**Product:** a self-propelled, battery-powered flat cart that carries heavy loads across plain factory floors, without rails or a trailing cable.

**Who needs it**
- Small fabrication and tool shops, which buy from our catalogue. They move moulds, weldments and machines between bays that no crane joins.
- One person walks beside it and drives by radio or wired pendant.

**Load and deck**
- Payload 5,000 kg, centred within 400 mm of the deck's middle lengthwise and 150 mm across.
- 2,000 kg may sit up to 1,000 mm and 600 mm off the middle.
- 6,500 kg, centred, must do no damage.
- Bare deck, at least 2.7 x 1.6 m and no higher than 800 mm.

**Moving**
- 0 to 20 m/min; three hours' loaded work per charge.
- Passes a 2.0 m doorway and turns round within a 5.5 m circle.
- Level concrete, with dips of 10 mm under any wheel.

**Safety**
- Any stop button, a lost radio link or lost power stops the cart and holds it. No single fault may defeat this.
- Feet are kept from the wheels: beside them, the gap at the floor is 40 to 60 mm.

**Surroundings and service**
- Indoors, with grit, swarf and mopped floors.
- Charges from customers' 48 V chargers with SB175 two-pole plugs.
- Battery and electrics can be reached with a load on the deck.
- A 3 t shop crane can lift the empty cart.

**Business**
- 100 a year, built to order.
- Catalogue price about €30,000.
- We are a general machinery works with machining, fabrication, sheet-metal, painting and assembly shops. Outside suppliers cover castings, forgings, mouldings, extrusions, gears, rubber, heat treatment and electronics.

**Design reasoning**

X runs along the deck from its middle, and forward is -X. I allow 2.4 t for the cart itself, centred about 60 mm aft of the middle.

**1. Two driven wheels steer it**
- A steered front axle at 60° lock and 1,920 mm wheelbase swings the far corner through a 6.2 m circle. That misses 5.5 m.
- Two fixed wheels driven at different speeds turn the cart about their own axle. The far corner is √(2,330² + 900²) = 2,498 mm away, so the circle is 5.0 m.
- The drives stand at x 830, 1,320 mm apart. Two swivel casters stand at x -1,090, 900 mm apart.

**2. What each wheel carries**
Turning on the spot is about the worst pose: both casters swing to one side, so their wheels stand 300 and 600 mm off the middle. These are upper bounds: one axle alone resists the sideways offset.
- Drive wheel, load 400 mm aft: the drives carry (5.0 x 1,490 + 2.4 x 1,150)/1,920 = 5.32 t and the casters 2.08 t. One drive wheel takes 5.32/2 + (5.0 + 2.08) x 150/1,320 = 3.46 t.
- Caster, load 400 mm forward: the casters carry (5.0 x 1,230 + 2.4 x 770)/1,920 = 4.17 t. One takes (4.17 x 600 + 5.0 x 150)/900 = 3.61 t.

**3. Four feet on a wavy floor, without heeling**
- Four rigid mountings can lift a drive wheel off at a dip.
- One centre-pivoted front axle follows the floor, but leaves a triangle of support. With 2 t at the forward corner of its zone, the joint centre of gravity lies 273 mm off the middle, where the triangle is only 230 mm half-wide. The cart would heel.
- So each caster has its own rocker, a 120 x 120 x 10 box beam in S355. The frame rests on a stop above each caster, and the support there is 425 mm half-wide even with both casters swung inward.
- Over a dip the rocker drops 4°: 375 x sin 4° = 26 mm at the swivel, or about 15 mm at a wheel swung inward. A die spring pushes it down with 44 x (203 - 142) = 2.7 kN at the stop, and 1.5 kN at full drop.

**4. A drive wheel held on both sides**
- Straight running at 8.9 t and 3% rolling resistance needs 2.6 kN, or 200 N m a wheel.
- A 1.5 kW motor gives 9.55 x 71 x 0.89 = 600 N m through its reducer, and 1,200 N m for starting. Turning from rest under 5 t is estimated at 500 to 790 N m, still to be tested.
- A wheel on the reducer's 55 mm shaft, 80 mm beyond its bearing, would bend it to 34,000 x 80/16,300 = 167 MPa, reversing every turn. Instead the wheel runs between two 6312 bearings, each with 17 kN against a static rating of 52 kN. A gear coupling brings only torque.
- The C45 shaft is 65 mm at the wheel. Taken as the 58 mm left under its keyseat, it sees 34,000 x 185/4/19,200 = 82 MPa. Fatigue at the keyseat and press fit is still to be worked out.
- The spring-applied brake on each motor holds 16 x 71 = 1,136 N m at the wheel.

**5. Twin casters**
- One 120 mm wide tyre is rated 3.2 t, too little for 3.61 t. Two 80 mm tyres carry 4 t if they share it evenly, and turn freely of each other as the fork swivels. What one takes over a dip must be worked out before release.
- The 150 mm trail puts the load outside the thrust bearing's ball circle. A taper roller bearing below keeps the fork from tilting off.

**6. A frame that is never milled**
- Two 200 x 100 x 8 main beams carry five cross beams and the 10 mm deck. With 6.5 t at mid-span each beam sees 64 x 1.92/4/2 = 15 kN m, about 70 MPa in S235.
- Milling bearing seats into a 3 m weldment needs a large machine for every cart. The price aim decides against it. Each drive is built on its own 290 x 770 x 24 machined plate, and both rockers in one small clevis. These bolt to the raw frame on slotted shims.

**7. Battery and controls come out sideways**
- A deck hatch would be blocked by the load. The battery tray instead rolls 1,330 mm out through a side door, along its runners and two extension rails that stow on its drawbar. Its lifting ears then clear the deck.
- The price also favours sealed gel lead-acid over lithium. Twenty-four 2 V, 180 Ah cells hold 8.6 kWh and need no watering.
- The controls sit in a drawer, 510 wide and 500 deep. Its slides travel 550 mm, so the whole lid clears the deck.

**8. Stop chain and cables**
- Pendant, radio and panel stops lie in series in two channels, each with its own force-guided relay. Either relay alone cuts the contactor, the brakes' supply and the drivers' enable signal.
- The isolator chooses drive, off or charge, so the charging socket is dead while the cart can drive.
- Eleven cables leave the drawer's back in a rolling loop. Nine then follow hangers inside the near main beam, and those of the front lamps and the aerial run forward.

**Making, at 100 a year**
- Beams, angles and deck ribs: sawn stock in standard sections, with square or mitred ends.
- Plates: laser-cut S235 with flat outlines, tapped afterwards where needed.
- Covers and control box: laser-cut DC01, 3 and 2 mm, folded where needed. No press tools to pay off.
- Wheel cores and bearing housings: sand-cast steel and ductile iron. Both need draft and machining stock.
- Shafts, pins, caps and fork heads: turned; bearing seats on shafts and kingpins are ground.
- Bought: motors, reducers, couplings, bearings, tyres, springs, cells, slides, switchgear and lamps.

**Assembly**
1. Weld the frame upside down on its deck plate; paint.
2. Fit lamps and the charging socket.
3. Build each drive on its plate; shim and bolt it down.
4. Build casters, rockers and clevis. Stand the springs on the frame, lower the unit and bolt it.
5. Turn the cart over. Slide in the wired drawer.
6. Fit the isolator, fuse and battery plug under the near beam. Roll in the battery, bolt its drawbar, lay the cables and plug it in.
7. Fit covers, door and lifting eyes.

**Check against the brief**
- Deck 3,000 x 1,800 mm, 690 mm high: met. The lifting eyes stand 90 mm above it and unscrew.
- Doorway: met, 1,802 mm over the key.
- 5 t in its zone: not yet met, and to be tested. The drive tyre's upper bound of 3.46 t is 8% over its rating; the casters should take part of the sideways offset. A dip adds more.
- 2 t off-centre: stays upright on a level floor, 273 mm against 425 mm; over dips, to be tested. Grip isn't shown: with the load forward the drives carry 1.53 t, and if they alone resisted the offset, one would lift: 1.53/2 - 2.0 x 600/1,320 = -0.14 t. Heavier loads outside their zone can unload a drive wheel or tip the cart.
- 6.5 t centred: to be tested. The main beams see about 70 MPa, and the tyres stay within their ratings on a level floor; rockers and forks must be worked out too before release.
- Speed: met to the nearest metre a minute, 1,500/71 x π x 0.3 = 19.9 m/min.
- Radio or pendant: receiver and socket are drawn; the transmitter and pendant aren't in the model yet and must be chosen.
- Three hours: to be tested. Steady loaded running takes about 1 kW.
- Turning circle: met, 5.0 m. Dips: met under a caster, about 15 mm at worst. Under a drive wheel, to be tested: with the load forward and towards the other side, that wheel may lose much of its load.
- Gap beside the wheels: met, 50 mm empty. Without a plate below the drawer, the side would be open to 195 mm there. A caster wheel comes within 40 mm of that opening lengthwise, some 350 mm in, and could catch a foot pushed far under. So a 6 mm plate, welded between the rails and posts, closes it from 50 to 180 mm and leaves 15 mm for the drawer.
- Hands: the side covers' vents, up to 90 x 72 mm, would admit a hand. Bars left in the sheet narrow them to 10 mm, and the wheels stay some 130 mm behind. Screwed lids close the end covers' 150 x 90 mm hand holes.
- Stops and single faults: provided for in the circuit for buttons and lost power, to be tested. Not met for a lost radio link: one contact in the receiver feeds both relays, and could weld shut.
- Grit and mopping: sealed bearings and a gasketed box; to be tested.
- Charger: not met as drawn. The SB175 socket is grey, keyed for 36 V, and rejects the blue 48 V plug. Gel cells also need a charger with a gel programme: ask the buyer what customers have. Service under load: met.
- Crane: met by estimate, 2.1 t, or about 2.36 t summed by piece; to be weighed. The eyes are M24: on slings at 45°, each in line with its eye's ring, two hold 2 x 1.27 = 2.54 t. As drawn, two rings stand 65 and 70° out of line and could bend, so until they are shimmed, lift with vertical slings, on which two hold 3.6 t. Two M20 eyes would hold 2.4 t, and only on vertical slings.
- Price: not costed. Gel cells, the unmilled frame and stock sections serve it.
- Moving a dead cart: not yet safe. A helper must take off two lids and reach into its aft end to hold both brake levers, and so stands in its path when it rolls aft, or follows with both hands inside it when it rolls forward.
- Accepted trade-off: a new drive tyre needs the drive removed and a press.

**To do next**
The model that follows has none of these changes yet, and all hold up its release.
1. A separate spring-return release for each brake, both held by one person beside the cart; work out their run from the motors to the side. A shared one could jam and free both brakes.
2. Strong feet under the deck's corners, to catch a tipping cart; work out their height over dips.
3. Drive tyres rated for 3.46 t plus what a dip adds, still to be worked out; wheels and shafts may grow.
4. Work out whether the frame twists enough to keep a drive wheel loaded over a dip, and with 2 t at the forward corner of its zone. If not, the drives need stiff springs between their plates and the frame, and the deck heels more. Springs at the rocker stops would put more of an offset load on the drives.
5. Shims under the lifting eyes' collars, so that each ring points at the crane's hook when screwed home.
6. A link contact in the receiver, and a selector contact to bypass it, for each stop channel.
7. A blue charging socket.
8. A radio transmitter and a wired pendant, each with a stop button.

design.py (build123d, millimetres) builds the pieces and their assembly, and ends with product, the parts list, where each made piece names the folder of its shop programs. Its other words: bodies: what moves as one, the first standing still; joins: how the copies of a body hold; joints: a tree, each at 0 in the pose drawn; stops: copies that meet at the end of a range; couples: gears, screws, belts and cables; rolls: how it runs on the floor; springs: their two ends; order: each copy with the way it comes from, and how far; show: about six seconds of the product at work; along: threaded on before the wire is fixed; slings: cloth or cord fast to two bodies; carries: the load of its use; yearly: how many are made in a year; spec: the ratings, loads, sizes and flows of such a product; drives: what moves each axis; tools: tool points with their payload; unit: two parts of one bought reducer or screw; harnesses: wires and cables with their ends, holds and runs, cut to length; tolerances: datums, sizes and fits that matter, by piece. Part 1 of 6:

FILE: design.py
"""Five-tonne trackless battery transfer cart: two driven wheels aft (+X), two casters, each on its own rocker, forward (-X)."""

import math

from build123d import *


# ---- Deck and frame. Sections are (width, height, wall).
DECK_L, DECK_W, DECK_Z, DECK_T = 3000, 1800, 690, 10
UNDER = DECK_Z - DECK_T
OVERHANG = 8
FRAME_X, FRAME_Y = DECK_L / 2 - OVERHANG, DECK_W / 2 - OVERHANG
EDGE = (80, 120, 8)
EDGE_Z = UNDER - EDGE[1]
EYE_X, EYE_Y = 1452, 852
EYE_TURNS = (25, 85, 50, 40)
BOSS_D, BOSS_H, BOSS_PILOT = 56, 30, 40
RIB_T, RIB_H, RIB_Y = 8, 100, 185
MAIN, MAIN_Y = (100, 200, 8), 600
MAIN_X = FRAME_X - EDGE[0] - RIB_T
MAIN_Z, MAIN_IN, MAIN_OUT = UNDER - MAIN[1], MAIN_Y - MAIN[0] / 2, MAIN_Y + MAIN[0] / 2
CROSS = (120, 120, 8)
CROSS_HALF, CROSS_Z = CROSS[0] / 2, UNDER - CROSS[1]
CASTER_X, DRIVE_X, BAY = -1090, 830, 460  # kingpins, drive axle and the cross beams' pitch
STATIONS = [CASTER_X] + [DRIVE_X - k * BAY for k in (3, 2, 1, 0)]
# Drives and rockers are machined as units and bolted to the frame as it is welded; slotted shims take up its errors
SHIM, SHIM_T, SHIM_BOLT, MOUNT_X = (100, 100, 32), 3, 25, 100  # width, length, slot; the usual pack; its bolt, off its middle
VENT_HOLE = 8  # lets the air out of closed beams

# ---- Skirts, and the posts and rails behind them
SKIN, SEAM = 3, 2
HEM, SKIRT_TOP = 50, EDGE_Z - 1
POST, HINGE_POST_W, GAUGE, CORNER_GAUGE = (50, 50, 6), 75, 30, 18
POST_X, POST_Y = FRAME_X - SKIN, FRAME_Y - SKIN
RAIL_Z = HEM + POST[1]
NOTCH, NOTCH_Z = 105, 438
NOTCH_X, NOTCH_Y = FRAME_X - NOTCH, FRAME_Y - NOTCH
RECESS_X = (-752, -210)
HINGE_X, DOOR_END = -125, 555
LATCH_POST_X = DOOR_END + SEAM / 2 + POST[0]
TOP_ROW, LOW_ROW, CORNER_ROW = 540, 72, 400  # heights of the cover screws
CASTER_TAB_X, DRIVE_TAB_X = -1090, 980
FAR_TABS_X, END_TAB_Y = (-720, -100, 525), 250
CASTER_COLUMNS = (GAUGE - NOTCH_X, CASTER_TAB_X, RECESS_X[0] - GAUGE)
DRIVE_COLUMNS = (LATCH_POST_X - GAUGE, DRIVE_TAB_X, NOTCH_X - GAUGE)
END_COLUMNS = (GAUGE - NOTCH_Y, -END_TAB_Y, END_TAB_Y, NOTCH_Y - GAUGE)
CASTER_SCREWS = [(x, z) for x in CASTER_COLUMNS for z in (LOW_ROW, TOP_ROW)] + [(CORNER_GAUGE - POST_X, z) for z in (LOW_ROW, CORNER_ROW)]
DRIVE_SCREWS = [(x, z) for x in DRIVE_COLUMNS for z in (LOW_ROW, TOP_ROW)] + [(POST_X - CORNER_GAUGE, z) for z in (LOW_ROW, CORNER_ROW)]
FAR_SCREWS = [(x, z) for x in FAR_TABS_X for z in (LOW_ROW, TOP_ROW)]
END_SCREWS = [(y, z) for y in END_COLUMNS for z in (LOW_ROW, TOP_ROW)] + [(s * (POST_Y - CORNER_GAUGE), z) for s in (-1, 1) for z in (LOW_ROW, CORNER_ROW)]
STILE_SCREWS = [(-186, 526), (-186, 135)]
CASTER_VENT_X = -1010
VENT_Z, VENT_HALF, VENT_TOP, VENT_SLOT = 333, 191, 145, 10  # the slot pattern, about its middle hole
VENT_HUB, VENT_WINDOW = (72, 90), (96, 55)
VENT_OUTER, VENT_INNER, VENT_BAND = (161, 210), (108, 142), 30
# bars across the wide openings, each (height, half length): they leave no gap over 10, so that no hand gets in
VENT_BAR, VENT_BARS = 4, [(v, 134 * math.sqrt(1 - (v / 176) ** 2)) for v in range(-147, 36, 14)] + [(v, 53) for v in range(91, 134, 14)]
CHARGE_X, CHARGE_Z, CHARGE_WINDOW = 1266, 209, (90, 62)
CHARGE_SEAT, CHARGE_OFFSET, CHARGE_L, CHARGE_BRACKET_T = 188, 10, 80, 6
CHARGE_HOLES = [(-14.3, 45), (14.3, 45)]  # SB175 pattern
STRAP_X, STRAP_T = -1340, 2.5
HAND_HOLE, HAND_HOLE_Z = (150, 90), 360  # in the end covers: the rear pair lead to the brakes' release levers
HAND_LID, HAND_LID_SCREWS = (210, 110), [(-90, 0), (90, 0)]
FOOT_GUARD_H = 130  # closes the side below the drawer, and clears the screws under the drawer's floor

# ---- Battery door
HINGE_Z, HINGE_SIZE, HINGE_RISE, HINGE_HOLES = (120, 490), (88, 40, 3), 5, (18, 32)
DOOR_FLANGE, DOOR_SWING = 36, 110
DOOR_STRIP, DOOR_STRIP_Z = (40, 6), (RAIL_Z + 4, EDGE_Z - 10)
LOCK_X, LOCK_Z, LOCK_HOLE = 573, 300, 25
CHECK_X, CHECK_DROP, CHECK_GAP, CHECK_W = 375, 24, 46, 20  # the check strap: its screws under the edge, and the gap between its lugs
FINGER_HOLE, FINGERS_X = 25, (200, 235)  # through the rail: two fingers hooked under the hem push the unlocked door ajar

# ---- Corner lamps
LAMP_X, LAMP_Y, LAMP_EAR = 1440, 840, 30
LAMP_BASE, LAMP_LENS = (62, 58), (70, 70)
LAMP_NECK = (56, 1.5, -LAMP_BASE[1], -LAMP_BASE[1] - 8)  # the lens's thread: size, pitch and ends
LAMP_ENTRY = (14, 38, 25)  # cable entries: offset, reach and drop
CORNER_TOP, AERIAL_INSET = NOTCH_Z - 10, 17  # the aerial stands outside the skirts, in the far front lamp's notch

# ---- Wheels
WHEEL_D, WHEEL_W, TWIN_W, CORE_D, WHEEL_Y = 300, 120, 80, 250, 660
AXLE_Z, HALF_W, TWIN_HALF = WHEEL_D / 2, WHEEL_W / 2, TWIN_W / 2
BAND_D, BAND_FIT, CROWN = 260, 0.25, 3  # press-on tyres: the steel band, its grip on the core, and the rise of a caster's tread
HUB_D, RIM_BORE, WEB_T, POCKET_LEAN, POCKET_R = 124, 214, 28, 6, 8
HUB_BORE, HUB_RELIEF = 65, 24
HUB_SEAT = HUB_BORE + 0.05  # r6 in H7: the wheel is pressed on, as its load turns with the shaft and its torque reverses
HUB_KEY, HUB_KEY_AT = (18, 11, 90, 7, 4.4), -12  # DIN 6885: width, height, length, depth in shaft, depth in hub
END_KEY = (16, 10, 90, 6, 4.3)  # DIN 6885

# ---- Drive units, along the shaft from the wheel's middle outward
DRIVE_BEARING = (60, 130, 31)  # 6312
SEAT_FIT, SLIP_FIT, HUB_FIT = 0.01, 0.04, 0.03  # k6, f6 and N7
HOUSING_AT, HOUSING_W, HOUSING_D, SHOULDER = HALF_W + 5, 48, 172, 12
CENTRE_H, FOOT_T, FOOT_HALF, FOOT_NECK, FOOT_BOLT_X, DOWEL_X = 180, 25, 138, 92, 116, 40
HOUSING_DRAFT, HOUSING_POCKET, DOWEL = 1.5, 12, (10, 24)
BEARING_AT = HOUSING_AT + SHOULDER
BEARING_END = BEARING_AT + DRIVE_BEARING[2]
FLOAT = 0.7  # the inboard bearing's outer ring is free by so much each way; the six lengths that place it stray by 0.1 each
FLOATING_AT, FLOATING_END = BEARING_AT + FLOAT, BEARING_END + FLOAT
CAP_AT = HOUSING_AT + HOUSING_W
CAP_D, CAP_T, CAP_PCD, CAP_RECESS, CAP_H = 168, 10, 150, 114, 25
WHEEL_SEAL, CAP_SEAL = (80, 100, 10), (60, 80, 8)  # DIN 3760
END_PLATE, END_BOLT_X = (76, 10), 16
COUPLING_AT, COUPLING_BORE, COUPLING_HUB, COUPLING_GAP = 125, 55, 96, 4
COUPLING_SEAT, COUPLING_SHRUNK = COUPLING_BORE + 0.02, COUPLING_BORE - 0.04  # m6 in R7: the hubs go on hot, and hold 2,400 N m before their keys bear
COUPLING_L = 2 * COUPLING_HUB + COUPLING_GAP
REDUCER_Y, REDUCER_BOLTS, RATIO = 240, (100, 105), 71
REDUCER_FACE = WHEEL_Y - COUPLING_AT - COUPLING_L - REDUCER_Y
MOTOR_X, MOTOR_RISE = 222, 20
MOTOR_FLANGE, MOTOR_SPIGOT, MOTOR_PCD, MOTOR_SHAFT = (200, 12), 130, 165, (24, 50)  # IEC 90 B5
MOTOR_OUTLETS, MOTOR_BOX_TOP = {"brake": 80, "motor": 120, "Hall": 160}, 125
RELEASE_AT, RELEASE_L, RELEASE_SWING = 265, 190, 10  # the brake's hand lever
RETURN_SPRING, RETURN_Y, RETURN_Z = (8, 10, 36), 82, RELEASE_AT + 6  # its return spring: bore, diameter and fitted length; 50 long when free
PAD_Z, DRIVE_PLATE, DRIVE_PLATE_Y = AXLE_Z + CENTRE_H, (290, 770, 24), 445
DRIVE_MOUNTS = [(-335, -1), (90, -1), (335, 1)]  # each seat's place along the plate, and the side that its bolts lie to
WEB_PLATE, PLATE_T = 15, 20
WEB_Z = PAD_Z + DRIVE_PLATE[2] + SHIM_T + PLATE_T

# ---- Rockers and casters
# Each caster has a rocker of its own. The frame stands on a stop right over each caster, so a load off the middle can't heel it.
# Where the floor falls away, the rocker leaves its stop and a soft spring keeps 3.8 kN on the caster, a little under its share of the empty cart.
CASTER_Y, TRAIL = 450, 150  # twin crowned wheels on a long trail: the drives swing them round from rest under the full load
ROCKER, ROCKER_Y, ROCKER_Z, ROCKER_SWING = (120, 120, 10), 75, 470, 4
ROCKER_REACH, ROCKER_TAIL = 455, 55  # outward and inward from the pin
ROCKER_BOSS, BUSH = (80, 180), (60, 45, 4.5)  # diameter and length; the bush's flange
BUSH_FIT = 0.08  # the bush is so much over its seat, and bored so much over the pin, as pressing closes it
PIN_D, PIN_GREASE, ROCKER_CAP_T, HEEL_T = 50, -38, 6, 10
CLEVIS_HALF, CLEVIS_BASE, CLEVIS_W = ROCKER_BOSS[1] / 2 + BUSH[2] + 0.5, (300, 350), 240
CLEVIS_Z, CLEVIS_SHIM_Y = CROSS_Z - SHIM_T - PLATE_T, (CLEVIS_BASE[1] - SHIM[1]) / 2
CLEVIS_BOLT_Y = CLEVIS_SHIM_Y + SHIM_BOLT
SEAT_W, SEAT_T, SEAT_GUSSET_Y, CLEVIS_GUSSET_Y = 90, 25, 70, 105
STOP_BLOCK, STOP_Y = (80, CROSS_Z - ROCKER_Z - ROCKER[1] / 2, 100), 480
HEEL_H = (CLEVIS_Z - ROCKER_Z - (ROCKER_TAIL + HEEL_T) * math.sin(math.radians(ROCKER_SWING))) / math.cos(math.radians(ROCKER_SWING))
KEEPER, KEEPER_FOOT, KEEPER_HOLES = (80, 34, 8), 18, [(-25, 36), (25, 36)]
CASTER_PLATE, CASTER_BOLT, PAD_GUSSET_Y = 250, 100, 50
CASTER_TOP = ROCKER_Z - ROCKER[1] / 2 - PLATE_T
SPRING, SPRING_FREE, SPRING_RATE, SPRING_X = (50, 25), 203, 44, 95  # ISO 10243, light: hole and rod; N/mm
SPIGOT, SPIGOT_COLLAR, SPIGOT_SHANK = (24, 18, 60), (50, 4), (20, 12)  # root, tip and length; then diameter and length
SPRING_Z = CASTER_TOP + PLATE_T + SPIGOT_COLLAR[1]
SPRING_FITTED = CROSS_Z - SPIGOT_COLLAR[1] - SPRING_Z
KINGPIN_HEAD, KINGPIN_SEAT, KINGPIN_THREAD, KINGPIN_L = (60, 10), 42, 35, 91
KINGPIN_FIT, CONE_SEAT, THRUST_SPIGOT = 0.05, 40.02, 150.03  # the nut draws the cone up its m5 seat until the play is gone
THRUST_LIMITS = (-0.025, 0.025)  # the spigot always grips the 51130's shaft washer, which hangs on it as the plate is lowered
THRUST_Z, THRUST_RECESS, TAPER_Z = 344, 5, 334
HEAD_D, HEAD_Z, HEAD_H, HEAD_NIPPLE = 260, 308, 61, 47
SWIVEL_SEAL, SEAL_STEP = (212, 8), 7  # V-ring: the seat that it is stretched onto, and its fitted width
CASTER_BEARING, CASTER_HUB_BORE, SPACER_D, SPACER_T = (50, 90, 20), 82, 60, 5  # 6210
TWIN_AT = TWIN_HALF + SPACER_T / 2
FORK_HALF, CHEEK_R = TWIN_W + 1.5 * SPACER_T + 0.5, 60

# ---- Battery
CELL, POLE_H = (198, 65, 333), 351  # IEC 60254-2, series L
POLE_X = (CELL[0] - CELL[1]) / 2
CELL_COLUMNS, CELL_ROWS = 3, 8
BATTERY_X, BATTERY_Y, TRAY_T, TRAY_H = 215, 80, 4, 369  # the rim stands above the pole screws
TRAY_X, TRAY_Y = CELL_COLUMNS * CELL[0] / 2 + 1, CELL_ROWS * CELL[1] / 2 + 1  # half the room inside
TRAY_Z, TRAY_FACE = RAIL_Z + 3, TRAY_Y + TRAY_T
POLE_Z = TRAY_Z + TRAY_T + POLE_H
LINK_T, LINK_W, LINK_TAIL, POLE_HEAD = 3, 32, 22, (26, 9)
LEAD_Z, LEADS_X = POLE_Z - 2, (CELL[0] + POLE_X, 225)  # where plus and minus leave the tray
EAR, EAR_HOLE = 70, 30
ROLLER, ROLLER_STUD, ROLLER_BLOCK, ROLLER_X = (35, 18), (16, 32.5), (50, 20, 60), 278  # KR 35
ROLLER_Y, BLOCK_X = TRAY_FACE + ROLLER_BLOCK[0] / 2, ROLLER_X - ROLLER_BLOCK[1] / 2
GUIDE, GUIDE_PLAY, GUIDE_SPAN, GUIDE_FLARE = (6, 30), 3, (-760, BATTERY_Y + 340), (75, 15, 12)  # the flare's length, angle and radius
RUNNER, RUNNER_X = (100, 50, 6), TRAY_X + TRAY_T + GUIDE_PLAY + GUIDE[0]
BACK_STOP = (30, 20, 40)
DRAWBAR_T, LUG_W, LUG_Y = 10, 36, POST[0] / 2 - POST_Y
LUG_X = DRAWBAR_T / 2 + GAUGE
SILL_BOLTS_X = [BATTERY_X + x for x in (-LUG_X, LUG_X, -BLOCK_X, BLOCK_X)]  # two hold the drawbar, and two stop the tray at the door
# Two extension rails ride on the drawbar. Bolted to the sill, with their feet on the floor, they carry the track on until the tray and its ears are clear of the deck.
# They are fixed there by their own two bolts and, last, by the two stop bolts.
EXTENSION_L, EXTENSION_W, EXTENSION_T, EXTENSION_Z = 680, 100, 6, 205  # the angle's length, its end plates, and the height of its track when stowed
EXTENSION_BOLTS, EXTENSION_Y, STOW_INSET = (15, 85), 6 - POST_Y, 60  # the sill's bolts, from the angle's heel
STOW_HOLES, STOW_Z = [EXTENSION_Y + EXTENSION_T + y for y in (STOW_INSET, EXTENSION_L - STOW_INSET)], EXTENSION_Z - POST[2] + GAUGE
EXTENSION_NUTS_X = [BATTERY_X + s * (RUNNER_X - x) for s in (-1, 1) for x in EXTENSION_BOLTS]
SWITCH_X, SWITCH_SPAN, SWITCH_LOW, SWITCH_T = 640, (-810, -230), 220, 6
ISOLATOR_AT, FUSE_AT, MINUS_BAR_AT, SOCKET_AT = (-735, 395), (-455, 395), (-315, 247), (-600, 260)  # y and z on the switch plate
ISOLATOR_HOLES, FUSE_HOLES, BAR_HOLES = [(0, -45), (0, 45)], [(-12, -26), (12, 26)], [(-68, 0), (68, 0)]
STUD_SEAT, BAR_SEAT, ISOLATOR_SWING = 25, 50, 120
ISOLATOR_STUDS, FUSE_STUDS, BAR_STUDS = [(-55, -20), (-55, 20), (55, -20)], [(-35, 0), (35, 0)], [(x, 0) for x in (-45, -15, 15, 45)]

# ---- Control drawer, from the middle of its lower front edge
SHEET, BEND_R = 2, 2
BOX_W, BOX_H, BOX_RETURN, SIDE_RETURN = 510, 261, 36, 15
BOX_D, RAIL_TRAVEL, DRAWER_TRAVEL = 500, 275, 275  # the slides' two stages bring the whole box out from under the deck
BOX_AT = (sum(RECESS_X) / 2, -860, 195)
LID_LIP, LID_PLAY, LID_SCREW_Y, LID_SCREW_L = 18, 1, 15, 10
GASKET_W, GASKET_T, GASKET_GAP = 10, 6, 4  # the lid is screwed down on three bosses, and squeezes the foam by a third
LID_SPOTS = [(0, LID_SCREW_Y), (-200, BOX_D - LID_SCREW_Y), (200, BOX_D - LID_SCREW_Y)]
LID_BOSS, LID_THREAD = (16, 12, 14), 11  # head, shank and its length
LID_Z = BOX_H + GASKET_GAP
KEY_AT, GAUGE_AT, STOP_AT, SELECTOR_AT, PENDANT_AT = [(x, 128) for x in (-174, -83, 0, 82, 168)]
POTS_AT, PULL_AT, BOLT_AT, KNOB_SCREW_Z = [(212, 152), (212, 70)], (0, 202), (-253, 28), 17
PANEL_HOLE, GAUGE_D, PENDANT_D, PENDANT_SCREW = 22.3, 52, 22, 13  # IEC 60947-5-1 hole; 52 mm instrument
BOLT_PLATE, BOLT_D, BOLT_HOLE, BOLT_RISE, BOLT_THROW = (110, 42, 1.5), 10, 11, 6.7, 25
BOLT_HOLES = [(x, y) for x in (12, 100) for y in (-15, 15)]
SLIDE_L, SLIDE_T, SLIDE_Y, SLIDE_Z, SLIDE_CHEEK_T = 550, 12.7, 22, 45, 5
SLIDE_SHIM, SLIDE_ROOM = (30, 35, 5), (RECESS_X[1] - RECESS_X[0] - BOX_W) / 2 - SLIDE_T  # shims are picked to fill what welding and paint leave of this room
SLIDE_HEIGHTS, SLIDE_STRIP, SLIDE_BALL, SLIDE_BALL_X = (45, 37.4, 29.8), 1.2, 3.5, 7.6  # outer, middle and inner member, rolled from strip
SLIDE_OUTER_HOLES, SLIDE_INNER_HOLES = (37, 261, 517), (36, 228, 420)  # plain holes, from the front; the screws' flat heads lie inside the slide
SLIDE_LUG = 7  # the inner member's catch meets this lug at the middle member's front
SLIDE_SCREW_HEAD, CLINCH_NUT = (8, 1.5), (5.4, 0.9, 7.9, 2)  # M4: across and high; the nut's shank and body
SLIDE_NUTS = [(SLIDE_Y + y - BOX_D / 2, SLIDE_Z) for y in SLIDE_INNER_HOLES]
CHASSIS, CHASSIS_Y, CHASSIS_RISE = (472, 366, 6), 258, 15
CHASSIS_Z = SHEET + CHASSIS_RISE + CHASSIS[2]
CHASSIS_FEET = [(x, y) for x in (-222, 222) for y in (88, 428)]
DRIVERS_AT, CONTACTOR_AT, BUSBAR_AT, CONTROL_FUSE_AT = [(-150, 340), (150, 340)], (-25, 372), (0, 300), (62, 400)
PRECHARGE_FUSE_AT, MIRROR_SWITCH = (-58, 400), (31, 14, 28, 40)  # the contactor's auxiliary contact: its reach, half length, foot and top
CONVERTER_AT, RECEIVER_AT, BOARD_AT, RESISTOR_AT = (-195, 142), (195, 142), (0, 140), (-122, 104)
DRIVER_BODY, DRIVER_HOLES = (92, 140, 50), [(x, y) for x in (-53, 53) for y in (-55, 55)]
DRIVER_PLUS, DRIVER_MINUS, DRIVER_PHASES, DRIVER_HALL, DRIVER_PORT_Z = 12, -40, 22, -24, 32
CONTACTOR_H, CONTACTOR_STUD, CONTACTOR_HOLES = 72, 20, [(-12, -47), (12, 47)]
MODULE_BODY, MODULE_HOLES, MODULE_PORT_Z = (64, 90, 36), [(0, -52), (0, 52)], 16
CONTROL_FUSE_HOLES, RESISTOR_HOLES, RESISTOR_TAG = [(0, -27), (0, 27)], [(-14.5, -18.5), (14.5, 18.5)], (32, 15)
BOARD, BOARD_RISE = (160, 100, 1.6), 10
BOARD_HOLES = [(x, y) for x in (-75, 75) for y in (-45, 45)] + [(0, -25), (0, 45)]
COMMANDS = ("FWD", "REV", "LEFT", "RIGHT", "START")
# the board's headers, J1 onward: edge, place along it, and the net of each pin
HEADERS = {"supply": ("left", 24, ("+24V", "GND")), "front lamps": ("rear", -62, ("24V_F", "LAMP")), "rear lamps": ("rear", -49, ("24V_F", "LAMP")),
           "left brake": ("rear", -36, ("SAFE", "L_BRAKE")), "left driver": ("rear", -17, ("GND", "L_SPEED", "L_DIR", "L_ENABLE", "L_FAULT")),
           "coil": ("rear", 13, ("START", "SAFE", "COIL", "OPEN")), "right driver": ("rear", 33, ("GND", "R_SPEED", "R_DIR", "R_ENABLE", "R_FAULT")),
           "right brake": ("rear", 56, ("SAFE", "R_BRAKE")), "radio": ("right", -20, ("24V_F", "GND", *[f"RC_{c}" for c in COMMANDS], "24V_S", "LINKED")),
           "stop": ("front", -15, ("A_RADIO", "A_SHUT", "B_RADIO", "B_SHUT")), "selector": ("front", 4, ("24V_S", "MODE", "24V_S", "LINKED")),
           "pendant": ("front", 32, ("LINKED", *[f"P_{c}" for c in COMMANDS], "A_PENDANT", "B_PENDANT", "GND")), "speeds": ("front", 60, ("+5V", "TRAVEL", "TURN", "GND")),
           "radio stop": ("right", 14, ("A_PENDANT", "A_RADIO", "B_PENDANT", "B_RADIO"))}
TIE_MOUNTS = {"front lamps": (-150, 232, 90), "rear lamps": (-125, 248, 90), "left brake": (-79, 345, 0), "right brake": (150, 234, 90),
              "left side": (-224, 365, 0), "right side": (224, 365, 0), "coil": (74, 340, 0)}  # place and turn
WALL_MOUNTS_Y, WALL_MOUNT_Z = (215, 110), 120
BACK_MOUNTS_X, BACK_MOUNT_Z = (110, -60), 205

# ---- Cable ways
GLAND_SIZES = {12: (15, 22, 5.7), 20: (25, 27, 10.1), 25: (32, 32, 14.5)}  # thread: across flats, height, cable
GLAND_NAMES = {12: "Small gland", 20: "Battery gland", 25: "Large gland"}
# each cable that leaves the drawer: its gland's thread, place across and height, and its lane along the frame
WAYS = {"front lamps": (12, -232, 55, None), "rear lamps": (12, -204, 55, -4), "left Hall": (12, -174, 55, -3), "left motor": (25, -128, 55, -2),
        "left brake": (12, -72, 55, -1), "plus": (20, -25, 100, 0), "minus": (20, 15, 78, 1), "right Hall": (12, 126, 55, 2), "right motor": (25, 172, 55, 3),
        "right brake": (12, 222, 55, 4), "aerial": (12, -218, 110, None)}
RUNG_T, RUNG_B, RUNG_FOOT, RUNG_Z, RUNG_W, LANE_PITCH = 3, 30, 32, 524, 228, 20  # the cables lie at RUNG_Z
LOOP_BAR_W, LOOP_BAR_Y = 548, -230
LOOP_REST, LOOP_REST_Y = ((5, 80), LOOP_BAR_W, 555, 12, 30), -100  # the slack lies on it while the drawer is shut
LANES_Y, RUNGS_X, CROSSING_Y = -400, (-400, -178, 130, 460, 700, 980), (-110, 110)
TIE_LOOP = ((3, 16), 28, 18, 6, 24)  # bar, width, height, bend radius, foot
SIDE_LOOPS_X, BEAM_LOOPS_X, END_LOOPS_Y, RAIL_LOOPS_X = (-1280, -1000, 1280), (-850, 1120), (-660, -330, 0, 330, 660), (800, 1040)
SWITCH_LOOPS_Y = (-520, -720)
LOOP_X, LOOP_Y = LAMP_X - LAMP_ENTRY[0], LAMP_Y - LAMP_ENTRY[0]

M8_CLEAR, M12_CLEAR, M16_CLEAR = 9, 13.5, 17.5  # ISO 273, medium
SIDES = (-1, 1)
CORNERS = [(-1, -1), (1, -1), (1, 1), (-1, 1)]
X, Y, Z = Vector(1, 0, 0), Vector(0, 1, 0), Vector(0, 0, 1)
MIDDLE = [(0, 0)]


# ======== Features and sketches that many pieces share

def block(x0, x1, y0, y1, z0, z1, mode=Mode.ADD):
    with Locations(((x0 + x1) / 2, (y0 + y1) / 2, (z0 + z1) / 2)):
        Box(abs(x1 - x0), abs(y1 - y0), abs(z1 - z0), mode=mode)


def rod(d, start, end, spots=MIDDLE, plane=Plane.XY, mode=Mode.ADD):
    """A cylinder at each spot of the plane, from start to end along its normal."""
    with Locations(*[plane.location * Pos(u, v, (start + end) / 2) for u, v in spots]):
        Cylinder(d / 2, abs(end - start), mode=mode)


def holes(d, start, end, spots=MIDDLE, plane=Plane.XY):
    rod(d, start, end, spots, plane, Mode.SUBTRACT)


def square(x, y):
    return [(sx * x, sy * y) for sx, sy in CORNERS]


def bolt_circle(d, count=4, first=45):
    return [(d / 2 * math.cos(a), d / 2 * math.sin(a)) for a in (math.radians(first + 360 * k / count) for k in range(count))]


def outline(*corners, plane=Plane.XY):
    """A polygon of corners (u, v) or (u, v, radius)."""
    if sum(a[0] * b[1] - b[0] * a[1] for a, b in zip(corners, corners[1:] + corners[:1])) < 0:
        corners = corners[::-1]
    with BuildSketch(plane) as face:
        Polygon(*[c[:2] for c in corners], align=None)
        for u, v, radius in (c for c in corners if len(c) == 3):
            fillet(face.vertices().sort_by_distance((u, v, 0))[0], radius)
    return face.sketch


def half_section(*corners):
    """The section of a round piece about Z, from corners (diameter, z) or (diameter, z, radius)."""
    return outline(*[(c[0] / 2, *c[1:]) for c in corners], plane=Plane.XZ)


def rounded(w, h, r, at=(0, 0, 0), plane=Plane.XY):
    with BuildSketch(plane.offset(at[2])) as face:
        with Locations(at[:2]):
            RectangleRounded(w, h, r)
    return face.sketch


def hexagon(flats, z=0, spots=MIDDLE, plane=Plane.XY):
    with BuildSketch(plane.offset(z)) as face:
        with Locations(*spots):
            RegularPolygon(flats / 2, 6, major_radius=False)
    return face.sketch


def about(u, v):
    """The plane for a flat piece that is sized in the cart's own figures and has its origin at (u, v)."""
    return Plane((-u, -v, 0))


def flat_bar(w, t, length, tapped=()):
    with BuildPart() as bar:
        block(-w / 2, w / 2, -t / 2, t / 2, 0, length)
        for d, spots in tapped:
            holes(d, -t, t, spots, Plane.XZ)
    return bar.part


def box_beam(section, length):
    w, h, wall = section
    with BuildPart() as beam:
        with BuildSketch():
            RectangleRounded(w, h, 2 * wall)
            RectangleRounded(w - 2 * wall, h - 2 * wall, wall, mode=Mode.SUBTRACT)
        extrude(amount=length / 2, both=True)
    return beam.part


def angle_bar(section, start, end, mitres=(False, False)):
    """Angle iron along Z with its heel on the axis; a mitre shortens the leg that lies along X."""
    w, h, wall = section
    with BuildPart() as bar:
        extrude(outline((0, 0), (w, 0), (w, wall), (wall, wall), (wall, h), (0, h), plane=Plane.XY.offset(start)), end - start)
        for mitred, z, way in zip(mitres, (start, end), (1, -1)):
            if mitred:
                extrude(outline((0, z), (w, z), (w, z + way * w), plane=Plane.XZ), -h, mode=Mode.SUBTRACT)
    return bar.part


def sleeve(bore, d, length, edge=0.5):
    with BuildPart() as ring:
        rod(d, 0, length)
        holes(bore, 0, length)
        if edge:
            chamfer(ring.edges().filter_by(GeomType.CIRCLE), edge)
    return ring.part


def bent_strap(section, width, height, radius, foot):
    """A bridge of flat bar that stands on two feet; its sizes are those of the bar's middle line."""
    t, wide = section
    half = [(width / 2 + foot, 0, t / 2), (width / 2, 0, t / 2), (width / 2, 0, t / 2 + height)]
    with BuildPart() as strap:
        with BuildLine():
            way = FilletPolyline(*half, *[(-x, y, z) for x, y, z in half[::-1]], radius=radius)
        with BuildSketch(Plane(half[0], x_dir=Z, z_dir=X)):
            Rectangle(t, wide)
        sweep(path=way)
    return strap.part


# ======== The welded frame

def make_deck_plate():
    with BuildPart() as deck:
        extrude(rounded(DECK_L, DECK_W, 6), DECK_T)
        holes(BOSS_PILOT + 0.5, 0, DECK_T, square(EYE_X, EYE_Y))
    return deck.part


def make_eye_boss():
    with BuildPart() as boss:
        rod(BOSS_D, -BOSS_H, 0)
        rod(BOSS_PILOT, 0, DECK_T)
        chamfer(boss.edges().group_by(Axis.Z)[0] + boss.edges().group_by(Axis.Z)[-1], 0.5)
        holes(EYE_BOLT_D, -BOSS_H, DECK_T)  # M24 for a DIN 580 eye
    return boss.part


def edge_member(half, lamp):
    with BuildPart() as edge:
        add(angle_bar(EDGE, -half, half, (True, True)))
        holes(5, 0, -EDGE[2], [(half - lamp - LAMP_EAR, s * (lamp - LAMP_EAR)) for s in SIDES], Plane.XZ)
    return edge.part


def make_side_edge():
    return edge_member(FRAME_X, LAMP_X)


def make_end_edge():
    return edge_member(FRAME_Y, LAMP_Y)


def make_main_beam():
    return box_beam(MAIN, 2 * MAIN_X)


def make_cross_beam():
    with BuildPart() as beam:
        add(box_beam(CROSS, 2 * MAIN_IN))
        holes(VENT_HOLE, 0, CROSS_HALF, plane=Plane.XZ)
    return beam.part


def make_deck_rib():
    return flat_bar(RIB_T, RIB_H, BAY - CROSS[0])


def make_long_deck_rib():
    return flat_bar(RIB_T, RIB_H, STATIONS[1] - CASTER_X - CROSS[0])


def make_front_deck_rib():
    return flat_bar(RIB_T, RIB_H, MAIN_X + CASTER_X - CROSS_HALF)


def make_rear_deck_rib():
    return flat_bar(RIB_T, RIB_H, MAIN_X - DRIVE_X - CROSS_HALF)


def make_outrigger():
    reach, tip = FRAME_Y - EDGE[2] - MAIN_OUT, EDGE[2] - EDGE[1]
    with BuildPart() as rib:
        extrude(outline((0, 0), (reach, 0), (reach, tip + 12), (reach - 12, tip), (reach - EDGE[0], tip), (0, 20 - MAIN[1])), RIB_T)
    return rib.part


def make_end_rib():
    reach, tip = FRAME_Y - EDGE[2], EDGE[2] - EDGE[1]
    half = [(reach, 0), (reach, tip + 30), (reach - 30, tip), (reach - EDGE[0] - 10, tip), (MAIN_OUT + 10, -MAIN[1] - 10, 10)]
    with BuildPart() as rib:
        extrude(outline(*half, *[(-c[0], *c[1:]) for c in half[::-1]]), RIB_T)
        holes(VENT_HOLE + 2, 0, RIB_T, [(s * MAIN_Y, 30 - MAIN[1]) for s in SIDES])
    return rib.part


def make_drive_plate():
    feet = [WHEEL_Y - DRIVE_PLATE_Y + s * (HOUSING_AT + HOUSING_W / 2) for s in SIDES]
    with BuildPart() as plate:
        extrude(rounded(*DRIVE_PLATE[:2], 12), DRIVE_PLATE[2])
        holes(16, 0, DRIVE_PLATE[2], [(s * FOOT_BOLT_X, y) for s in SIDES for y in feet])
        holes(16, 0, DRIVE_PLATE[2], [(x, REDUCER_Y - DRIVE_PLATE_Y + y) for x, y in square(*REDUCER_BOLTS)])
        holes(DOWEL[0] + HUB_FIT, 0, DRIVE_PLATE[2], [(s * DOWEL_X, y) for s in SIDES for y in feet])
        holes(M16_CLEAR, 0, DRIVE_PLATE[2], [(s * MOUNT_X, y + way * SHIM_BOLT) for s in SIDES for y, way in DRIVE_MOUNTS])
    return plate.part


def make_drive_seat():
    with BuildPart() as seat:
        extrude(rounded(DRIVE_PLATE[0], SHIM[1], 8), PLATE_T)
        holes(16, 0, PLATE_T, [(s * MOUNT_X, SHIM_BOLT) for s in SIDES])
    return seat.part


def make_drive_web():
    inner, outer = (DRIVE_PLATE_Y + s * (DRIVE_PLATE[1] / 2 - 12) for s in SIDES)
    plane = about(DRIVE_PLATE_Y, WEB_Z)
    with BuildPart() as web:
        extrude(outline((inner, WEB_Z), (outer, WEB_Z), (outer, WEB_Z + 40), (MAIN_OUT, MAIN_Z), (MAIN_IN, MAIN_Z, 8), (MAIN_IN, UNDER - 40),
                        (RIB_Y + 70, UNDER - 40), (inner, WEB_Z + 40), plane=plane), WEB_PLATE)
        extrude(rounded(RUNG_W - 10, 54, 16, (-LANES_Y, RUNG_Z + 10, 0), plane), WEB_PLATE, mode=Mode.SUBTRACT)  # cable window
    return web.part


def make_drive_gusset():
    with BuildPart() as gusset:
        extrude(outline((0, 0), (62, 0), (100, MAIN_Z - WEB_Z), (0, MAIN_Z - WEB_Z)), WEB_PLATE)
    return gusset.part


def pin_plate(*corners, pins=MIDDLE):
    """A plate with the bore for each 50 mm pin, and the tapped holes of the pin's keeper."""
    with BuildPart() as plate:
        extrude(outline(*corners), PLATE_T)
        holes(PIN_D, 0, PLATE_T, pins)
        chamfer(plate.edges(Select.LAST).filter_by(GeomType.CIRCLE), 0.5)
        holes(10, 0, PLATE_T, [(x + u, y + v) for x, y in pins for u, v in KEEPER_HOLES])
    return plate.part


def make_clevis_plate():
    top, half = CLEVIS_Z - ROCKER_Z, CLEVIS_W / 2
    return pin_plate((-half, top), (-half, -55, 30), (half, -55, 30), (half, top), pins=[(s * ROCKER_Y, 0) for s in SIDES])


def make_clevis_base():
    with BuildPart() as base:
        extrude(rounded(*CLEVIS_BASE, 12), PLATE_T)
        holes(M16_CLEAR, 0, PLATE_T, square(MOUNT_X, CLEVIS_BOLT_Y))
    return base.part


def beam_seat(half, d, spots):
    """A shelf on the side of the casters' cross beam, whose middle lies at x = 0."""
    tip = CROSS_HALF + SEAT_W
    with BuildPart() as seat:
        extrude(outline((CROSS_HALF, -half), (tip, -half, 12), (tip, half, 12), (CROSS_HALF, half)), SEAT_T)
        holes(d, 0, SEAT_T, spots)
    return seat.part


def make_clevis_seat():
    return beam_seat(CLEVIS_BASE[1] / 2, 16, [(MOUNT_X, s * CLEVIS_BOLT_Y) for s in SIDES])


def make_spring_seat():
    return beam_seat(SEAT_GUSSET_Y + WEB_PLATE, SPIGOT_SHANK[0], [(SPRING_X, 0)])


def make_seat_gusset():
    reach, high = SEAT_W - 8, UNDER - CROSS_Z - SEAT_T
    with BuildPart() as gusset:
        extrude(outline((0, 0), (reach, 0), (reach, high - 15), (reach - 15, high), (0, high)), WEB_PLATE)
    return gusset.part


def make_rocker_stop():
    return flat_bar(*STOP_BLOCK)


def rail(start, end, mitres, screws):
    with BuildPart() as bar:
        add(angle_bar(POST, 0, end - start, mitres))
        holes(6, 0, POST[2], [(RAIL_Z - z, along - start) for along, z in screws if z == LOW_ROW], Plane.YZ)
    return bar.part


def make_short_rail():
    with BuildPart() as bar:
        add(rail(-RECESS_X[0], POST_X, (False, True), [(-x, z) for x, z in CASTER_SCREWS]))
        holes(5, 0, POST[2], [(RAIL_Z - LOW_ROW, RECESS_X[0] - STRAP_X)], Plane.YZ)  # for the static strap, on a patch left bare
    return bar.part


def make_long_rail():
    with BuildPart() as bar:
        add(rail(-POST_X, -RECESS_X[1], (True, False), [(-x, z) for x, z in DRIVE_SCREWS]))
        holes(FINGER_HOLE, 0, POST[2], [(RAIL_Z - LOW_ROW, POST_X - x) for x in FINGERS_X], Plane.YZ)
        holes(M12_CLEAR, 0, -POST[2], [(POST_Y + LUG_Y, POST_X - x) for x in SILL_BOLTS_X], Plane.XZ)
        holes(M12_CLEAR, 0, POST[2], [(RAIL_Z - LOW_ROW, POST_X - x) for x in EXTENSION_NUTS_X], Plane.YZ)
    return bar.part


def make_far_rail():
    return rail(-POST_X, POST_X, (True, True), CASTER_SCREWS + FAR_SCREWS + DRIVE_SCREWS)


def make_end_rail():
    return rail(-POST_Y, POST_Y, (True, True), END_SCREWS)


def post(top, gauge, row):
    """Tapped in both legs, so that it serves either hand."""
    with BuildPart() as bar:
        add(angle_bar(POST, 0, top - RAIL_Z))
        holes(6, 0, POST[2], [(gauge, row - RAIL_Z)], Plane.YZ)
        holes(6, 0, -POST[2], [(gauge, row - RAIL_Z)], Plane.XZ)
    return bar.part


def make_skirt_post():
    return post(EDGE_Z, GAUGE, TOP_ROW)


def make_corner_post():
    return post(CORNER_TOP, CORNER_GAUGE, CORNER_ROW)


def make_recess_post():
    with BuildPart() as bar:
        add(make_skirt_post())
        holes(BOLT_HOLE, 0, -POST[2], [(POST_Y + BOX_AT[1] - BOLT_RISE, BOX_AT[2] + BOLT_AT[1] - RAIL_Z)], Plane.XZ)  # takes the drawer's bolt
    return bar.part


def make_latch_post():
    with BuildPart() as bar:
        add(make_skirt_post())
        holes(LOCK_HOLE, 0, POST[2], [(LATCH_POST_X - LOCK_X, LOCK_Z - RAIL_Z)], Plane.YZ)  # clears the lock's nut
    return bar.part


def make_hinge_post():
    with BuildPart() as bar:
        add(angle_bar((HINGE_POST_W, *POST[1:]), 0, EDGE_Z - RAIL_Z))
        holes(6, 0, -POST[2], [(x - RECESS_X[1], z - RAIL_Z) for x, z in STILE_SCREWS], Plane.XZ)
        holes(5, 0, -POST[2], [(HINGE_X - x - RECESS_X[1], z - RAIL_Z) for x in HINGE_HOLES for z in HINGE_Z], Plane.XZ)
    return bar.part


def make_cover_tab():
    return flat_bar(POST[0], POST[2], 40, [(6, [(0, EDGE_Z - TOP_ROW)])])


def make_foot_guard():
    return flat_bar(FOOT_GUARD_H, POST[2], RECESS_X[1] - RECESS_X[0])


def make_battery_runner():
    w, h, wall = RUNNER
    with BuildPart() as runner:
        extrude(outline((-w / 2, 0), (w / 2, 0), (w / 2, h), (w / 2 - wall, h), (w / 2 - wall, wall), (wall - w / 2, wall), (wall - w / 2, h), (-w / 2, h)),
                POST_Y - POST[0], both=True)
    return runner.part


def make_tray_guide():
    """Runs along +X from its rear end, and flares toward +Y at the door."""
    (flare, angle, radius), knee = GUIDE_FLARE, Vector(GUIDE_SPAN[1] - GUIDE_SPAN[0], 0)
    with BuildPart() as guide:
        with BuildLine():
            way = FilletPolyline((0, 0), knee, knee + Vector(flare, 0).rotate(Axis.Z, angle), radius=radius)
        with BuildSketch(Plane.YZ):
            Rectangle(*GUIDE)
        sweep(path=way)
    return guide.part


def make_back_stop():
    return flat_bar(*BACK_STOP)


def make_runner_hanger():
    return angle_bar(POST, 0, MAIN_Z - RAIL_Z)


def make_slide_cheek():
    front, back, top = MAIN_Y - POST_Y + POST[1], MAIN_Y + BOX_AT[1] + SLIDE_Y + SLIDE_L, MAIN_Z - BOX_AT[2] - SLIDE_Z
    with BuildPart() as cheek:
        extrude(outline((front, -35), (back, -35, 8), (back, 35, 8), (50, 50, 30), (32, top), (-32, top), (-50, 50, 30), (front, 35)), SLIDE_CHEEK_T)
        holes(4, 0, SLIDE_CHEEK_T, [(back - SLIDE_L + y, 0) for y in SLIDE_OUTER_HOLES])
    return cheek.part


def make_switch_plate():
    plane = about(-MAIN_Y, MAIN_Z)
    with BuildPart() as plate:
        extrude(outline((SWITCH_SPAN[0], SWITCH_LOW, 10), (SWITCH_SPAN[1], SWITCH_LOW, 10), (SWITCH_SPAN[1], MAIN_Z, 10), (SWITCH_SPAN[0], MAIN_Z, 10), plane=plane), SWITCH_T)
        for (y, z), spots in ((ISOLATOR_AT, ISOLATOR_HOLES), (FUSE_AT, FUSE_HOLES), (MINUS_BAR_AT, BAR_HOLES)):
            holes(4, 0, SWITCH_T, [(y - u, z + v) for u, v in spots], plane)
        holes(6, 0, SWITCH_T, [(SOCKET_AT[0] + v, SOCKET_AT[1] + u) for u, v in CHARGE_HOLES], plane)
    return plate.part


def make_aerial_bracket():
    with BuildPart() as bracket:
        extrude(outline((1, 1, 2), (POST[0], 1), (POST[0], POST[2]), (POST[2], POST[1]), (1, POST[1])), SKIN)
        holes(12.3, 0, SKIN, [(AERIAL_INSET, AERIAL_INSET)])
    return bracket.part


def make_socket_bracket():
    t, high = CHARGE_BRACKET_T, CHARGE_SEAT - RAIL_Z
    with BuildPart() as bracket:
        extrude(outline((10, -high), (10 + t, -high), (10 + t, -t, t), (CHARGE_L, -t), (CHARGE_L, 0), (10, 0, 2 * t), plane=Plane.YZ), 30, both=True)
        holes(6, -t, 0, CHARGE_HOLES)
    return bracket.part


def rung(width):
    """A hanger of folded strip that stands on its feet, with a slot for the ties on each side of every lane."""
    half, high, t = width / 2, UNDER - RUNG_Z, RUNG_T
    side = [(half, high + t, 2 * t), (half, t, t), (half + RUNG_FOOT, t), (half + RUNG_FOOT, 0), (half - t, 0, 2 * t), (half - t, high, t)]
    with BuildPart() as hanger:
        extrude(outline(*side, *[(-c[0], *c[1:]) for c in side[::-1]], plane=Plane.XZ), RUNG_B / 2, both=True)
        with BuildSketch(Plane.XY.offset(high)):
            with GridLocations(LANE_PITCH, 0, width // LANE_PITCH - 1, 1):
                RectangleRounded(12, 10, 2)
        extrude(amount=t, mode=Mode.SUBTRACT)
    return hanger.part


def make_cable_rung():
    return rung(RUNG_W)


def make_loop_bar():
    return rung(LOOP_BAR_W)


def make_loop_rest():
    return bent_strap(*LOOP_REST)


def make_tie_loop():
    return bent_strap(*TIE_LOOP)


# ======== Covers and door

def vent_pattern():
    """The slots that air each wheel bay."""
    def on(oval, grow, angle):
        return (oval[0] + grow) * math.cos(math.radians(angle)), (oval[1] + grow) * math.sin(math.radians(angle))

    ear, window = VENT_HALF - VENT_SLOT, VENT_WINDOW[0] / 2 + VENT_SLOT
    with BuildSketch() as slots:
        for oval, width, angles in ((VENT_OUTER, VENT_SLOT, (14, -43)), (VENT_OUTER, VENT_SLOT, (-46, -88)), (VENT_INNER, VENT_BAND, (6, -42, -87))):
            with BuildLine():
                for grow in (-width / 2, width / 2):
                    for a, b in zip(angles, angles[1:]):
                        ThreePointArc(on(oval, grow, a), on(oval, grow, (a + b) / 2), on(oval, grow, b))
                for a in (angles[0], angles[-1]):
                    Line(on(oval, -width / 2, a), on(oval, width / 2, a))
            make_face()
        add(outline((window, VENT_TOP), (VENT_HALF, VENT_TOP), (VENT_HALF, 80), (166, 58), (159, 65), (ear, 85), (ear, VENT_TOP - VENT_SLOT), (window, VENT_TOP - VENT_SLOT)))
        mirror(about=Plane.YZ)
        SlotOverall(VENT_HUB[1], VENT_HUB[0], rotation=90)
        with Locations((0, VENT_TOP - VENT_WINDOW[1] / 2)):
            Rectangle(*VENT_WINDOW)
    return slots.sketch


def wheel_cover(wheel_x, inner_x, screws):
    way = math.copysign(1, wheel_x)
    plane = about(wheel_x, VENT_Z)
    with BuildPart() as cover:
        extrude(outline((inner_x, HEM, 2), (way * FRAME_X, HEM, 2), (way * FRAME_X, NOTCH_Z, 2), (way * NOTCH_X, NOTCH_Z, 2),
                        (way * NOTCH_X, SKIRT_TOP, 2), (inner_x, SKIRT_TOP, 2), plane=plane), SKIN)
        extrude(vent_pattern(), SKIN, both=True, mode=Mode.SUBTRACT)
        for v, half in VENT_BARS:
            block(-half, half, v - VENT_BAR / 2, v + VENT_BAR / 2, 0, SKIN)
        holes(7, 0, SKIN, screws, plane)
    return cover.part


def make_caster_cover():
    return wheel_cover(CASTER_VENT_X, RECESS_X[0], CASTER_SCREWS)


def make_far_drive_cover():
    return wheel_cover(DRIVE_X, DOOR_END + SEAM / 2, DRIVE_SCREWS)


def lock_hole(at):
    with BuildSketch() as hole:
        with Locations(at):
            Circle(CAM_LOCK_D / 2 + 0.1)
            Rectangle(2 * CAM_LOCK_D, CAM_LOCK_FLAT + 0.2, mode=Mode.INTERSECT)
    return hole.sketch

def make_drive_cover():
    with BuildPart() as cover:
        add(make_far_drive_cover())
        extrude(rounded(*CHARGE_WINDOW, 4, (CHARGE_X - DRIVE_X, CHARGE_Z - VENT_Z, 0)), SKIN, mode=Mode.SUBTRACT)
        extrude(lock_hole((LOCK_X - DRIVE_X, LOCK_Z - VENT_Z)), SKIN, mode=Mode.SUBTRACT)
    return cover.part


def make_far_cover():
    x0, x1 = RECESS_X[0] + SEAM, DOOR_END - SEAM / 2
    with BuildPart() as cover:
        extrude(rounded(x1 - x0, SKIRT_TOP - HEM, 2, ((x0 + x1) / 2, (SKIRT_TOP + HEM) / 2 - VENT_Z, 0)), SKIN)
        holes(7, 0, SKIN, FAR_SCREWS, about(0, VENT_Z))
    return cover.part


def make_end_cover():
    half = [(POST_Y - 0.5, HEM, 2), (POST_Y - 0.5, NOTCH_Z, 2), (NOTCH_Y, NOTCH_Z, 2), (NOTCH_Y, SKIRT_TOP, 2)]
    with BuildPart() as cover:
        extrude(outline(*half, *[(-y, z, r) for y, z, r in half[::-1]], plane=about(0, VENT_Z)), SKIN)
        holes(7, 0, SKIN, END_SCREWS, about(0, VENT_Z))
        for s in SIDES:
            extrude(rounded(*HAND_HOLE, 25, (s * REDUCER_Y, HAND_HOLE_Z - VENT_Z, 0)), SKIN, mode=Mode.SUBTRACT)
            holes(CLINCH_NUT[0], 0, SKIN, [(s * REDUCER_Y + x, HAND_HOLE_Z - VENT_Z + y) for x, y in HAND_LID_SCREWS])
    return cover.part


def make_hand_hole_lid():
    with BuildPart() as lid:
        extrude(rounded(*HAND_LID, 10), SHEET)
        holes(4.5, 0, SHEET, HAND_LID_SCREWS)
    return lid.part


def make_hinge_stile():
    x0, x1, plane = RECESS_X[1], HINGE_X - SEAM / 2, about(HINGE_X, VENT_Z)
    with BuildPart() as stile:
        extrude(rounded(x1 - x0, SKIRT_TOP - HEM, 2, ((x0 + x1) / 2, (SKIRT_TOP + HEM) / 2, 0), plane), SKIN)
        holes(7, 0, SKIN, STILE_SCREWS, plane)
        holes(5.5, 0, SKIN, [(HINGE_X - x, z) for x in HINGE_HOLES for z in HINGE_Z], plane)
    return stile.part


def make_door():
    """Its back lies on z = 0 with the hinge line at x = 0; the lock's cam enters a slot in the folded edge."""
    wide, low, top, foot = DOOR_END - SEAM / 2 - HINGE_X, HEM - VENT_Z, SKIRT_TOP - 1 - VENT_Z, RAIL_Z + 5 - VENT_Z
    root = wide - 2 * SKIN - 3
    with BuildPart() as door:
        extrude(outline((SEAM / 2, low, 2), (wide, low, 2), (wide, foot - 3), (root, foot - 3), (root, top), (SEAM / 2, top, 2)), SKIN)
        extrude(outline((root, 0), (wide - SKIN, 0, SKIN), (wide - SKIN, SKIN - DOOR_FLANGE), (wide, SKIN - DOOR_FLANGE), (wide, SKIN, 2 * SKIN),
                        (root, SKIN), plane=Plane.XZ.offset(-top)), top - foot)
        extrude(rounded(44, 3.5, 1, (LOCK_Z - VENT_Z - 12, SKIN - CAM_LOCK_L - 1.2, root), Plane.YZ), 10, mode=Mode.SUBTRACT)
        holes(5.5, 0, SKIN, [(x, z - VENT_Z) for x in HINGE_HOLES for z in HINGE_Z])
    return door.part


def make_door_strip():
    middle = sum(HINGE_HOLES) / 2
    return flat_bar(*DOOR_STRIP, DOOR_STRIP_Z[1] - DOOR_STRIP_Z[0], [(5, [(x - middle, z - DOOR_STRIP_Z[0]) for x in HINGE_HOLES for z in HINGE_Z])])


def make_check_lug():
    return flat_bar(*DOOR_STRIP, 40, [(5, [(0, CHECK_DROP)])])


# ======== Wheels and drives

def wheel_pocket(half, way, rise=0):
    """The section of the cast hollow between hub and rim, run on by rise past the wheel's face."""
    lean = POCKET_LEAN * rise / (half - WEB_T / 2)
    return half_section((HUB_D - lean, way * (half + rise)), (HUB_D + POCKET_LEAN, way * WEB_T / 2, POCKET_R),
                        (RIM_BORE - POCKET_LEAN, way * WEB_T / 2, POCKET_R), (RIM_BORE + lean, way * (half + rise)))


def wheel_core(half, *bore):
    seat = CORE_D + BAND_FIT
    with BuildPart() as core:
        revolve(half_section((seat - 2, half), (seat, half - 1), (seat, 1 - half), (seat - 2, -half), *bore))
        for way in SIDES:
            revolve(wheel_pocket(half, way), mode=Mode.SUBTRACT)
    return core.part


def make_drive_wheel_core():
    step = HALF_W - HUB_RELIEF
    with BuildPart() as core:
        add(wheel_core(HALF_W, (HUB_BORE + 3, -HALF_W), (HUB_BORE, 1.5 - HALF_W), (HUB_BORE, step - 1), (HUB_BORE + 2, step), (HUB_BORE + 2, HALF_W)))
        block(-HUB_KEY[0] / 2, HUB_KEY[0] / 2, 0, HUB_BORE / 2 + HUB_KEY[4], -HALF_W, HALF_W, Mode.SUBTRACT)
    return core.part


def make_caster_wheel_core():
    d, w = CASTER_BEARING[1] - HUB_FIT, CASTER_BEARING[2]
    half = [(CASTER_HUB_BORE, TWIN_HALF - w), (d, TWIN_HALF - w), (d, TWIN_HALF - 1), (d + 2, TWIN_HALF)]
    return wheel_core(TWIN_HALF, *[(d, -z) for d, z in half[::-1]], *half)


def make_tread():
    with BuildPart() as tread:
        revolve(half_section((BAND_D, -HALF_W), (WHEEL_D, 2 - HALF_W, 5), (WHEEL_D, HALF_W - 2, 5), (BAND_D, HALF_W)))
    return tread.part


def make_caster_tread():
    shoulders = [(AXLE_Z - CROWN, s * (TWIN_HALF - 2)) for s in SIDES]
    with BuildPart() as tread:
        with BuildSketch(Plane.XZ) as section:
            with BuildLine():
                Polyline(shoulders[0], (BAND_D / 2, -TWIN_HALF), (BAND_D / 2, TWIN_HALF), shoulders[1])
                ThreePointArc(shoulders[1], (AXLE_Z, 0), shoulders[0])
            make_face()
            fillet(section.vertices().group_by(Axis.X)[-1], 3)
        revolve()
    return tread.part


def make_tyre_band(width):
    with BuildPart() as band:
        rod(BAND_D, -width / 2, width / 2)
        holes(CORE_D, -width / 2, width / 2)
    return band.part


def keyseat(key, d, z):
    with BuildSketch(Plane((0, d / 2 - key[3], z), x_dir=Z, z_dir=Y)) as seat:
        SlotOverall(key[2], key[0])
    return seat.sketch
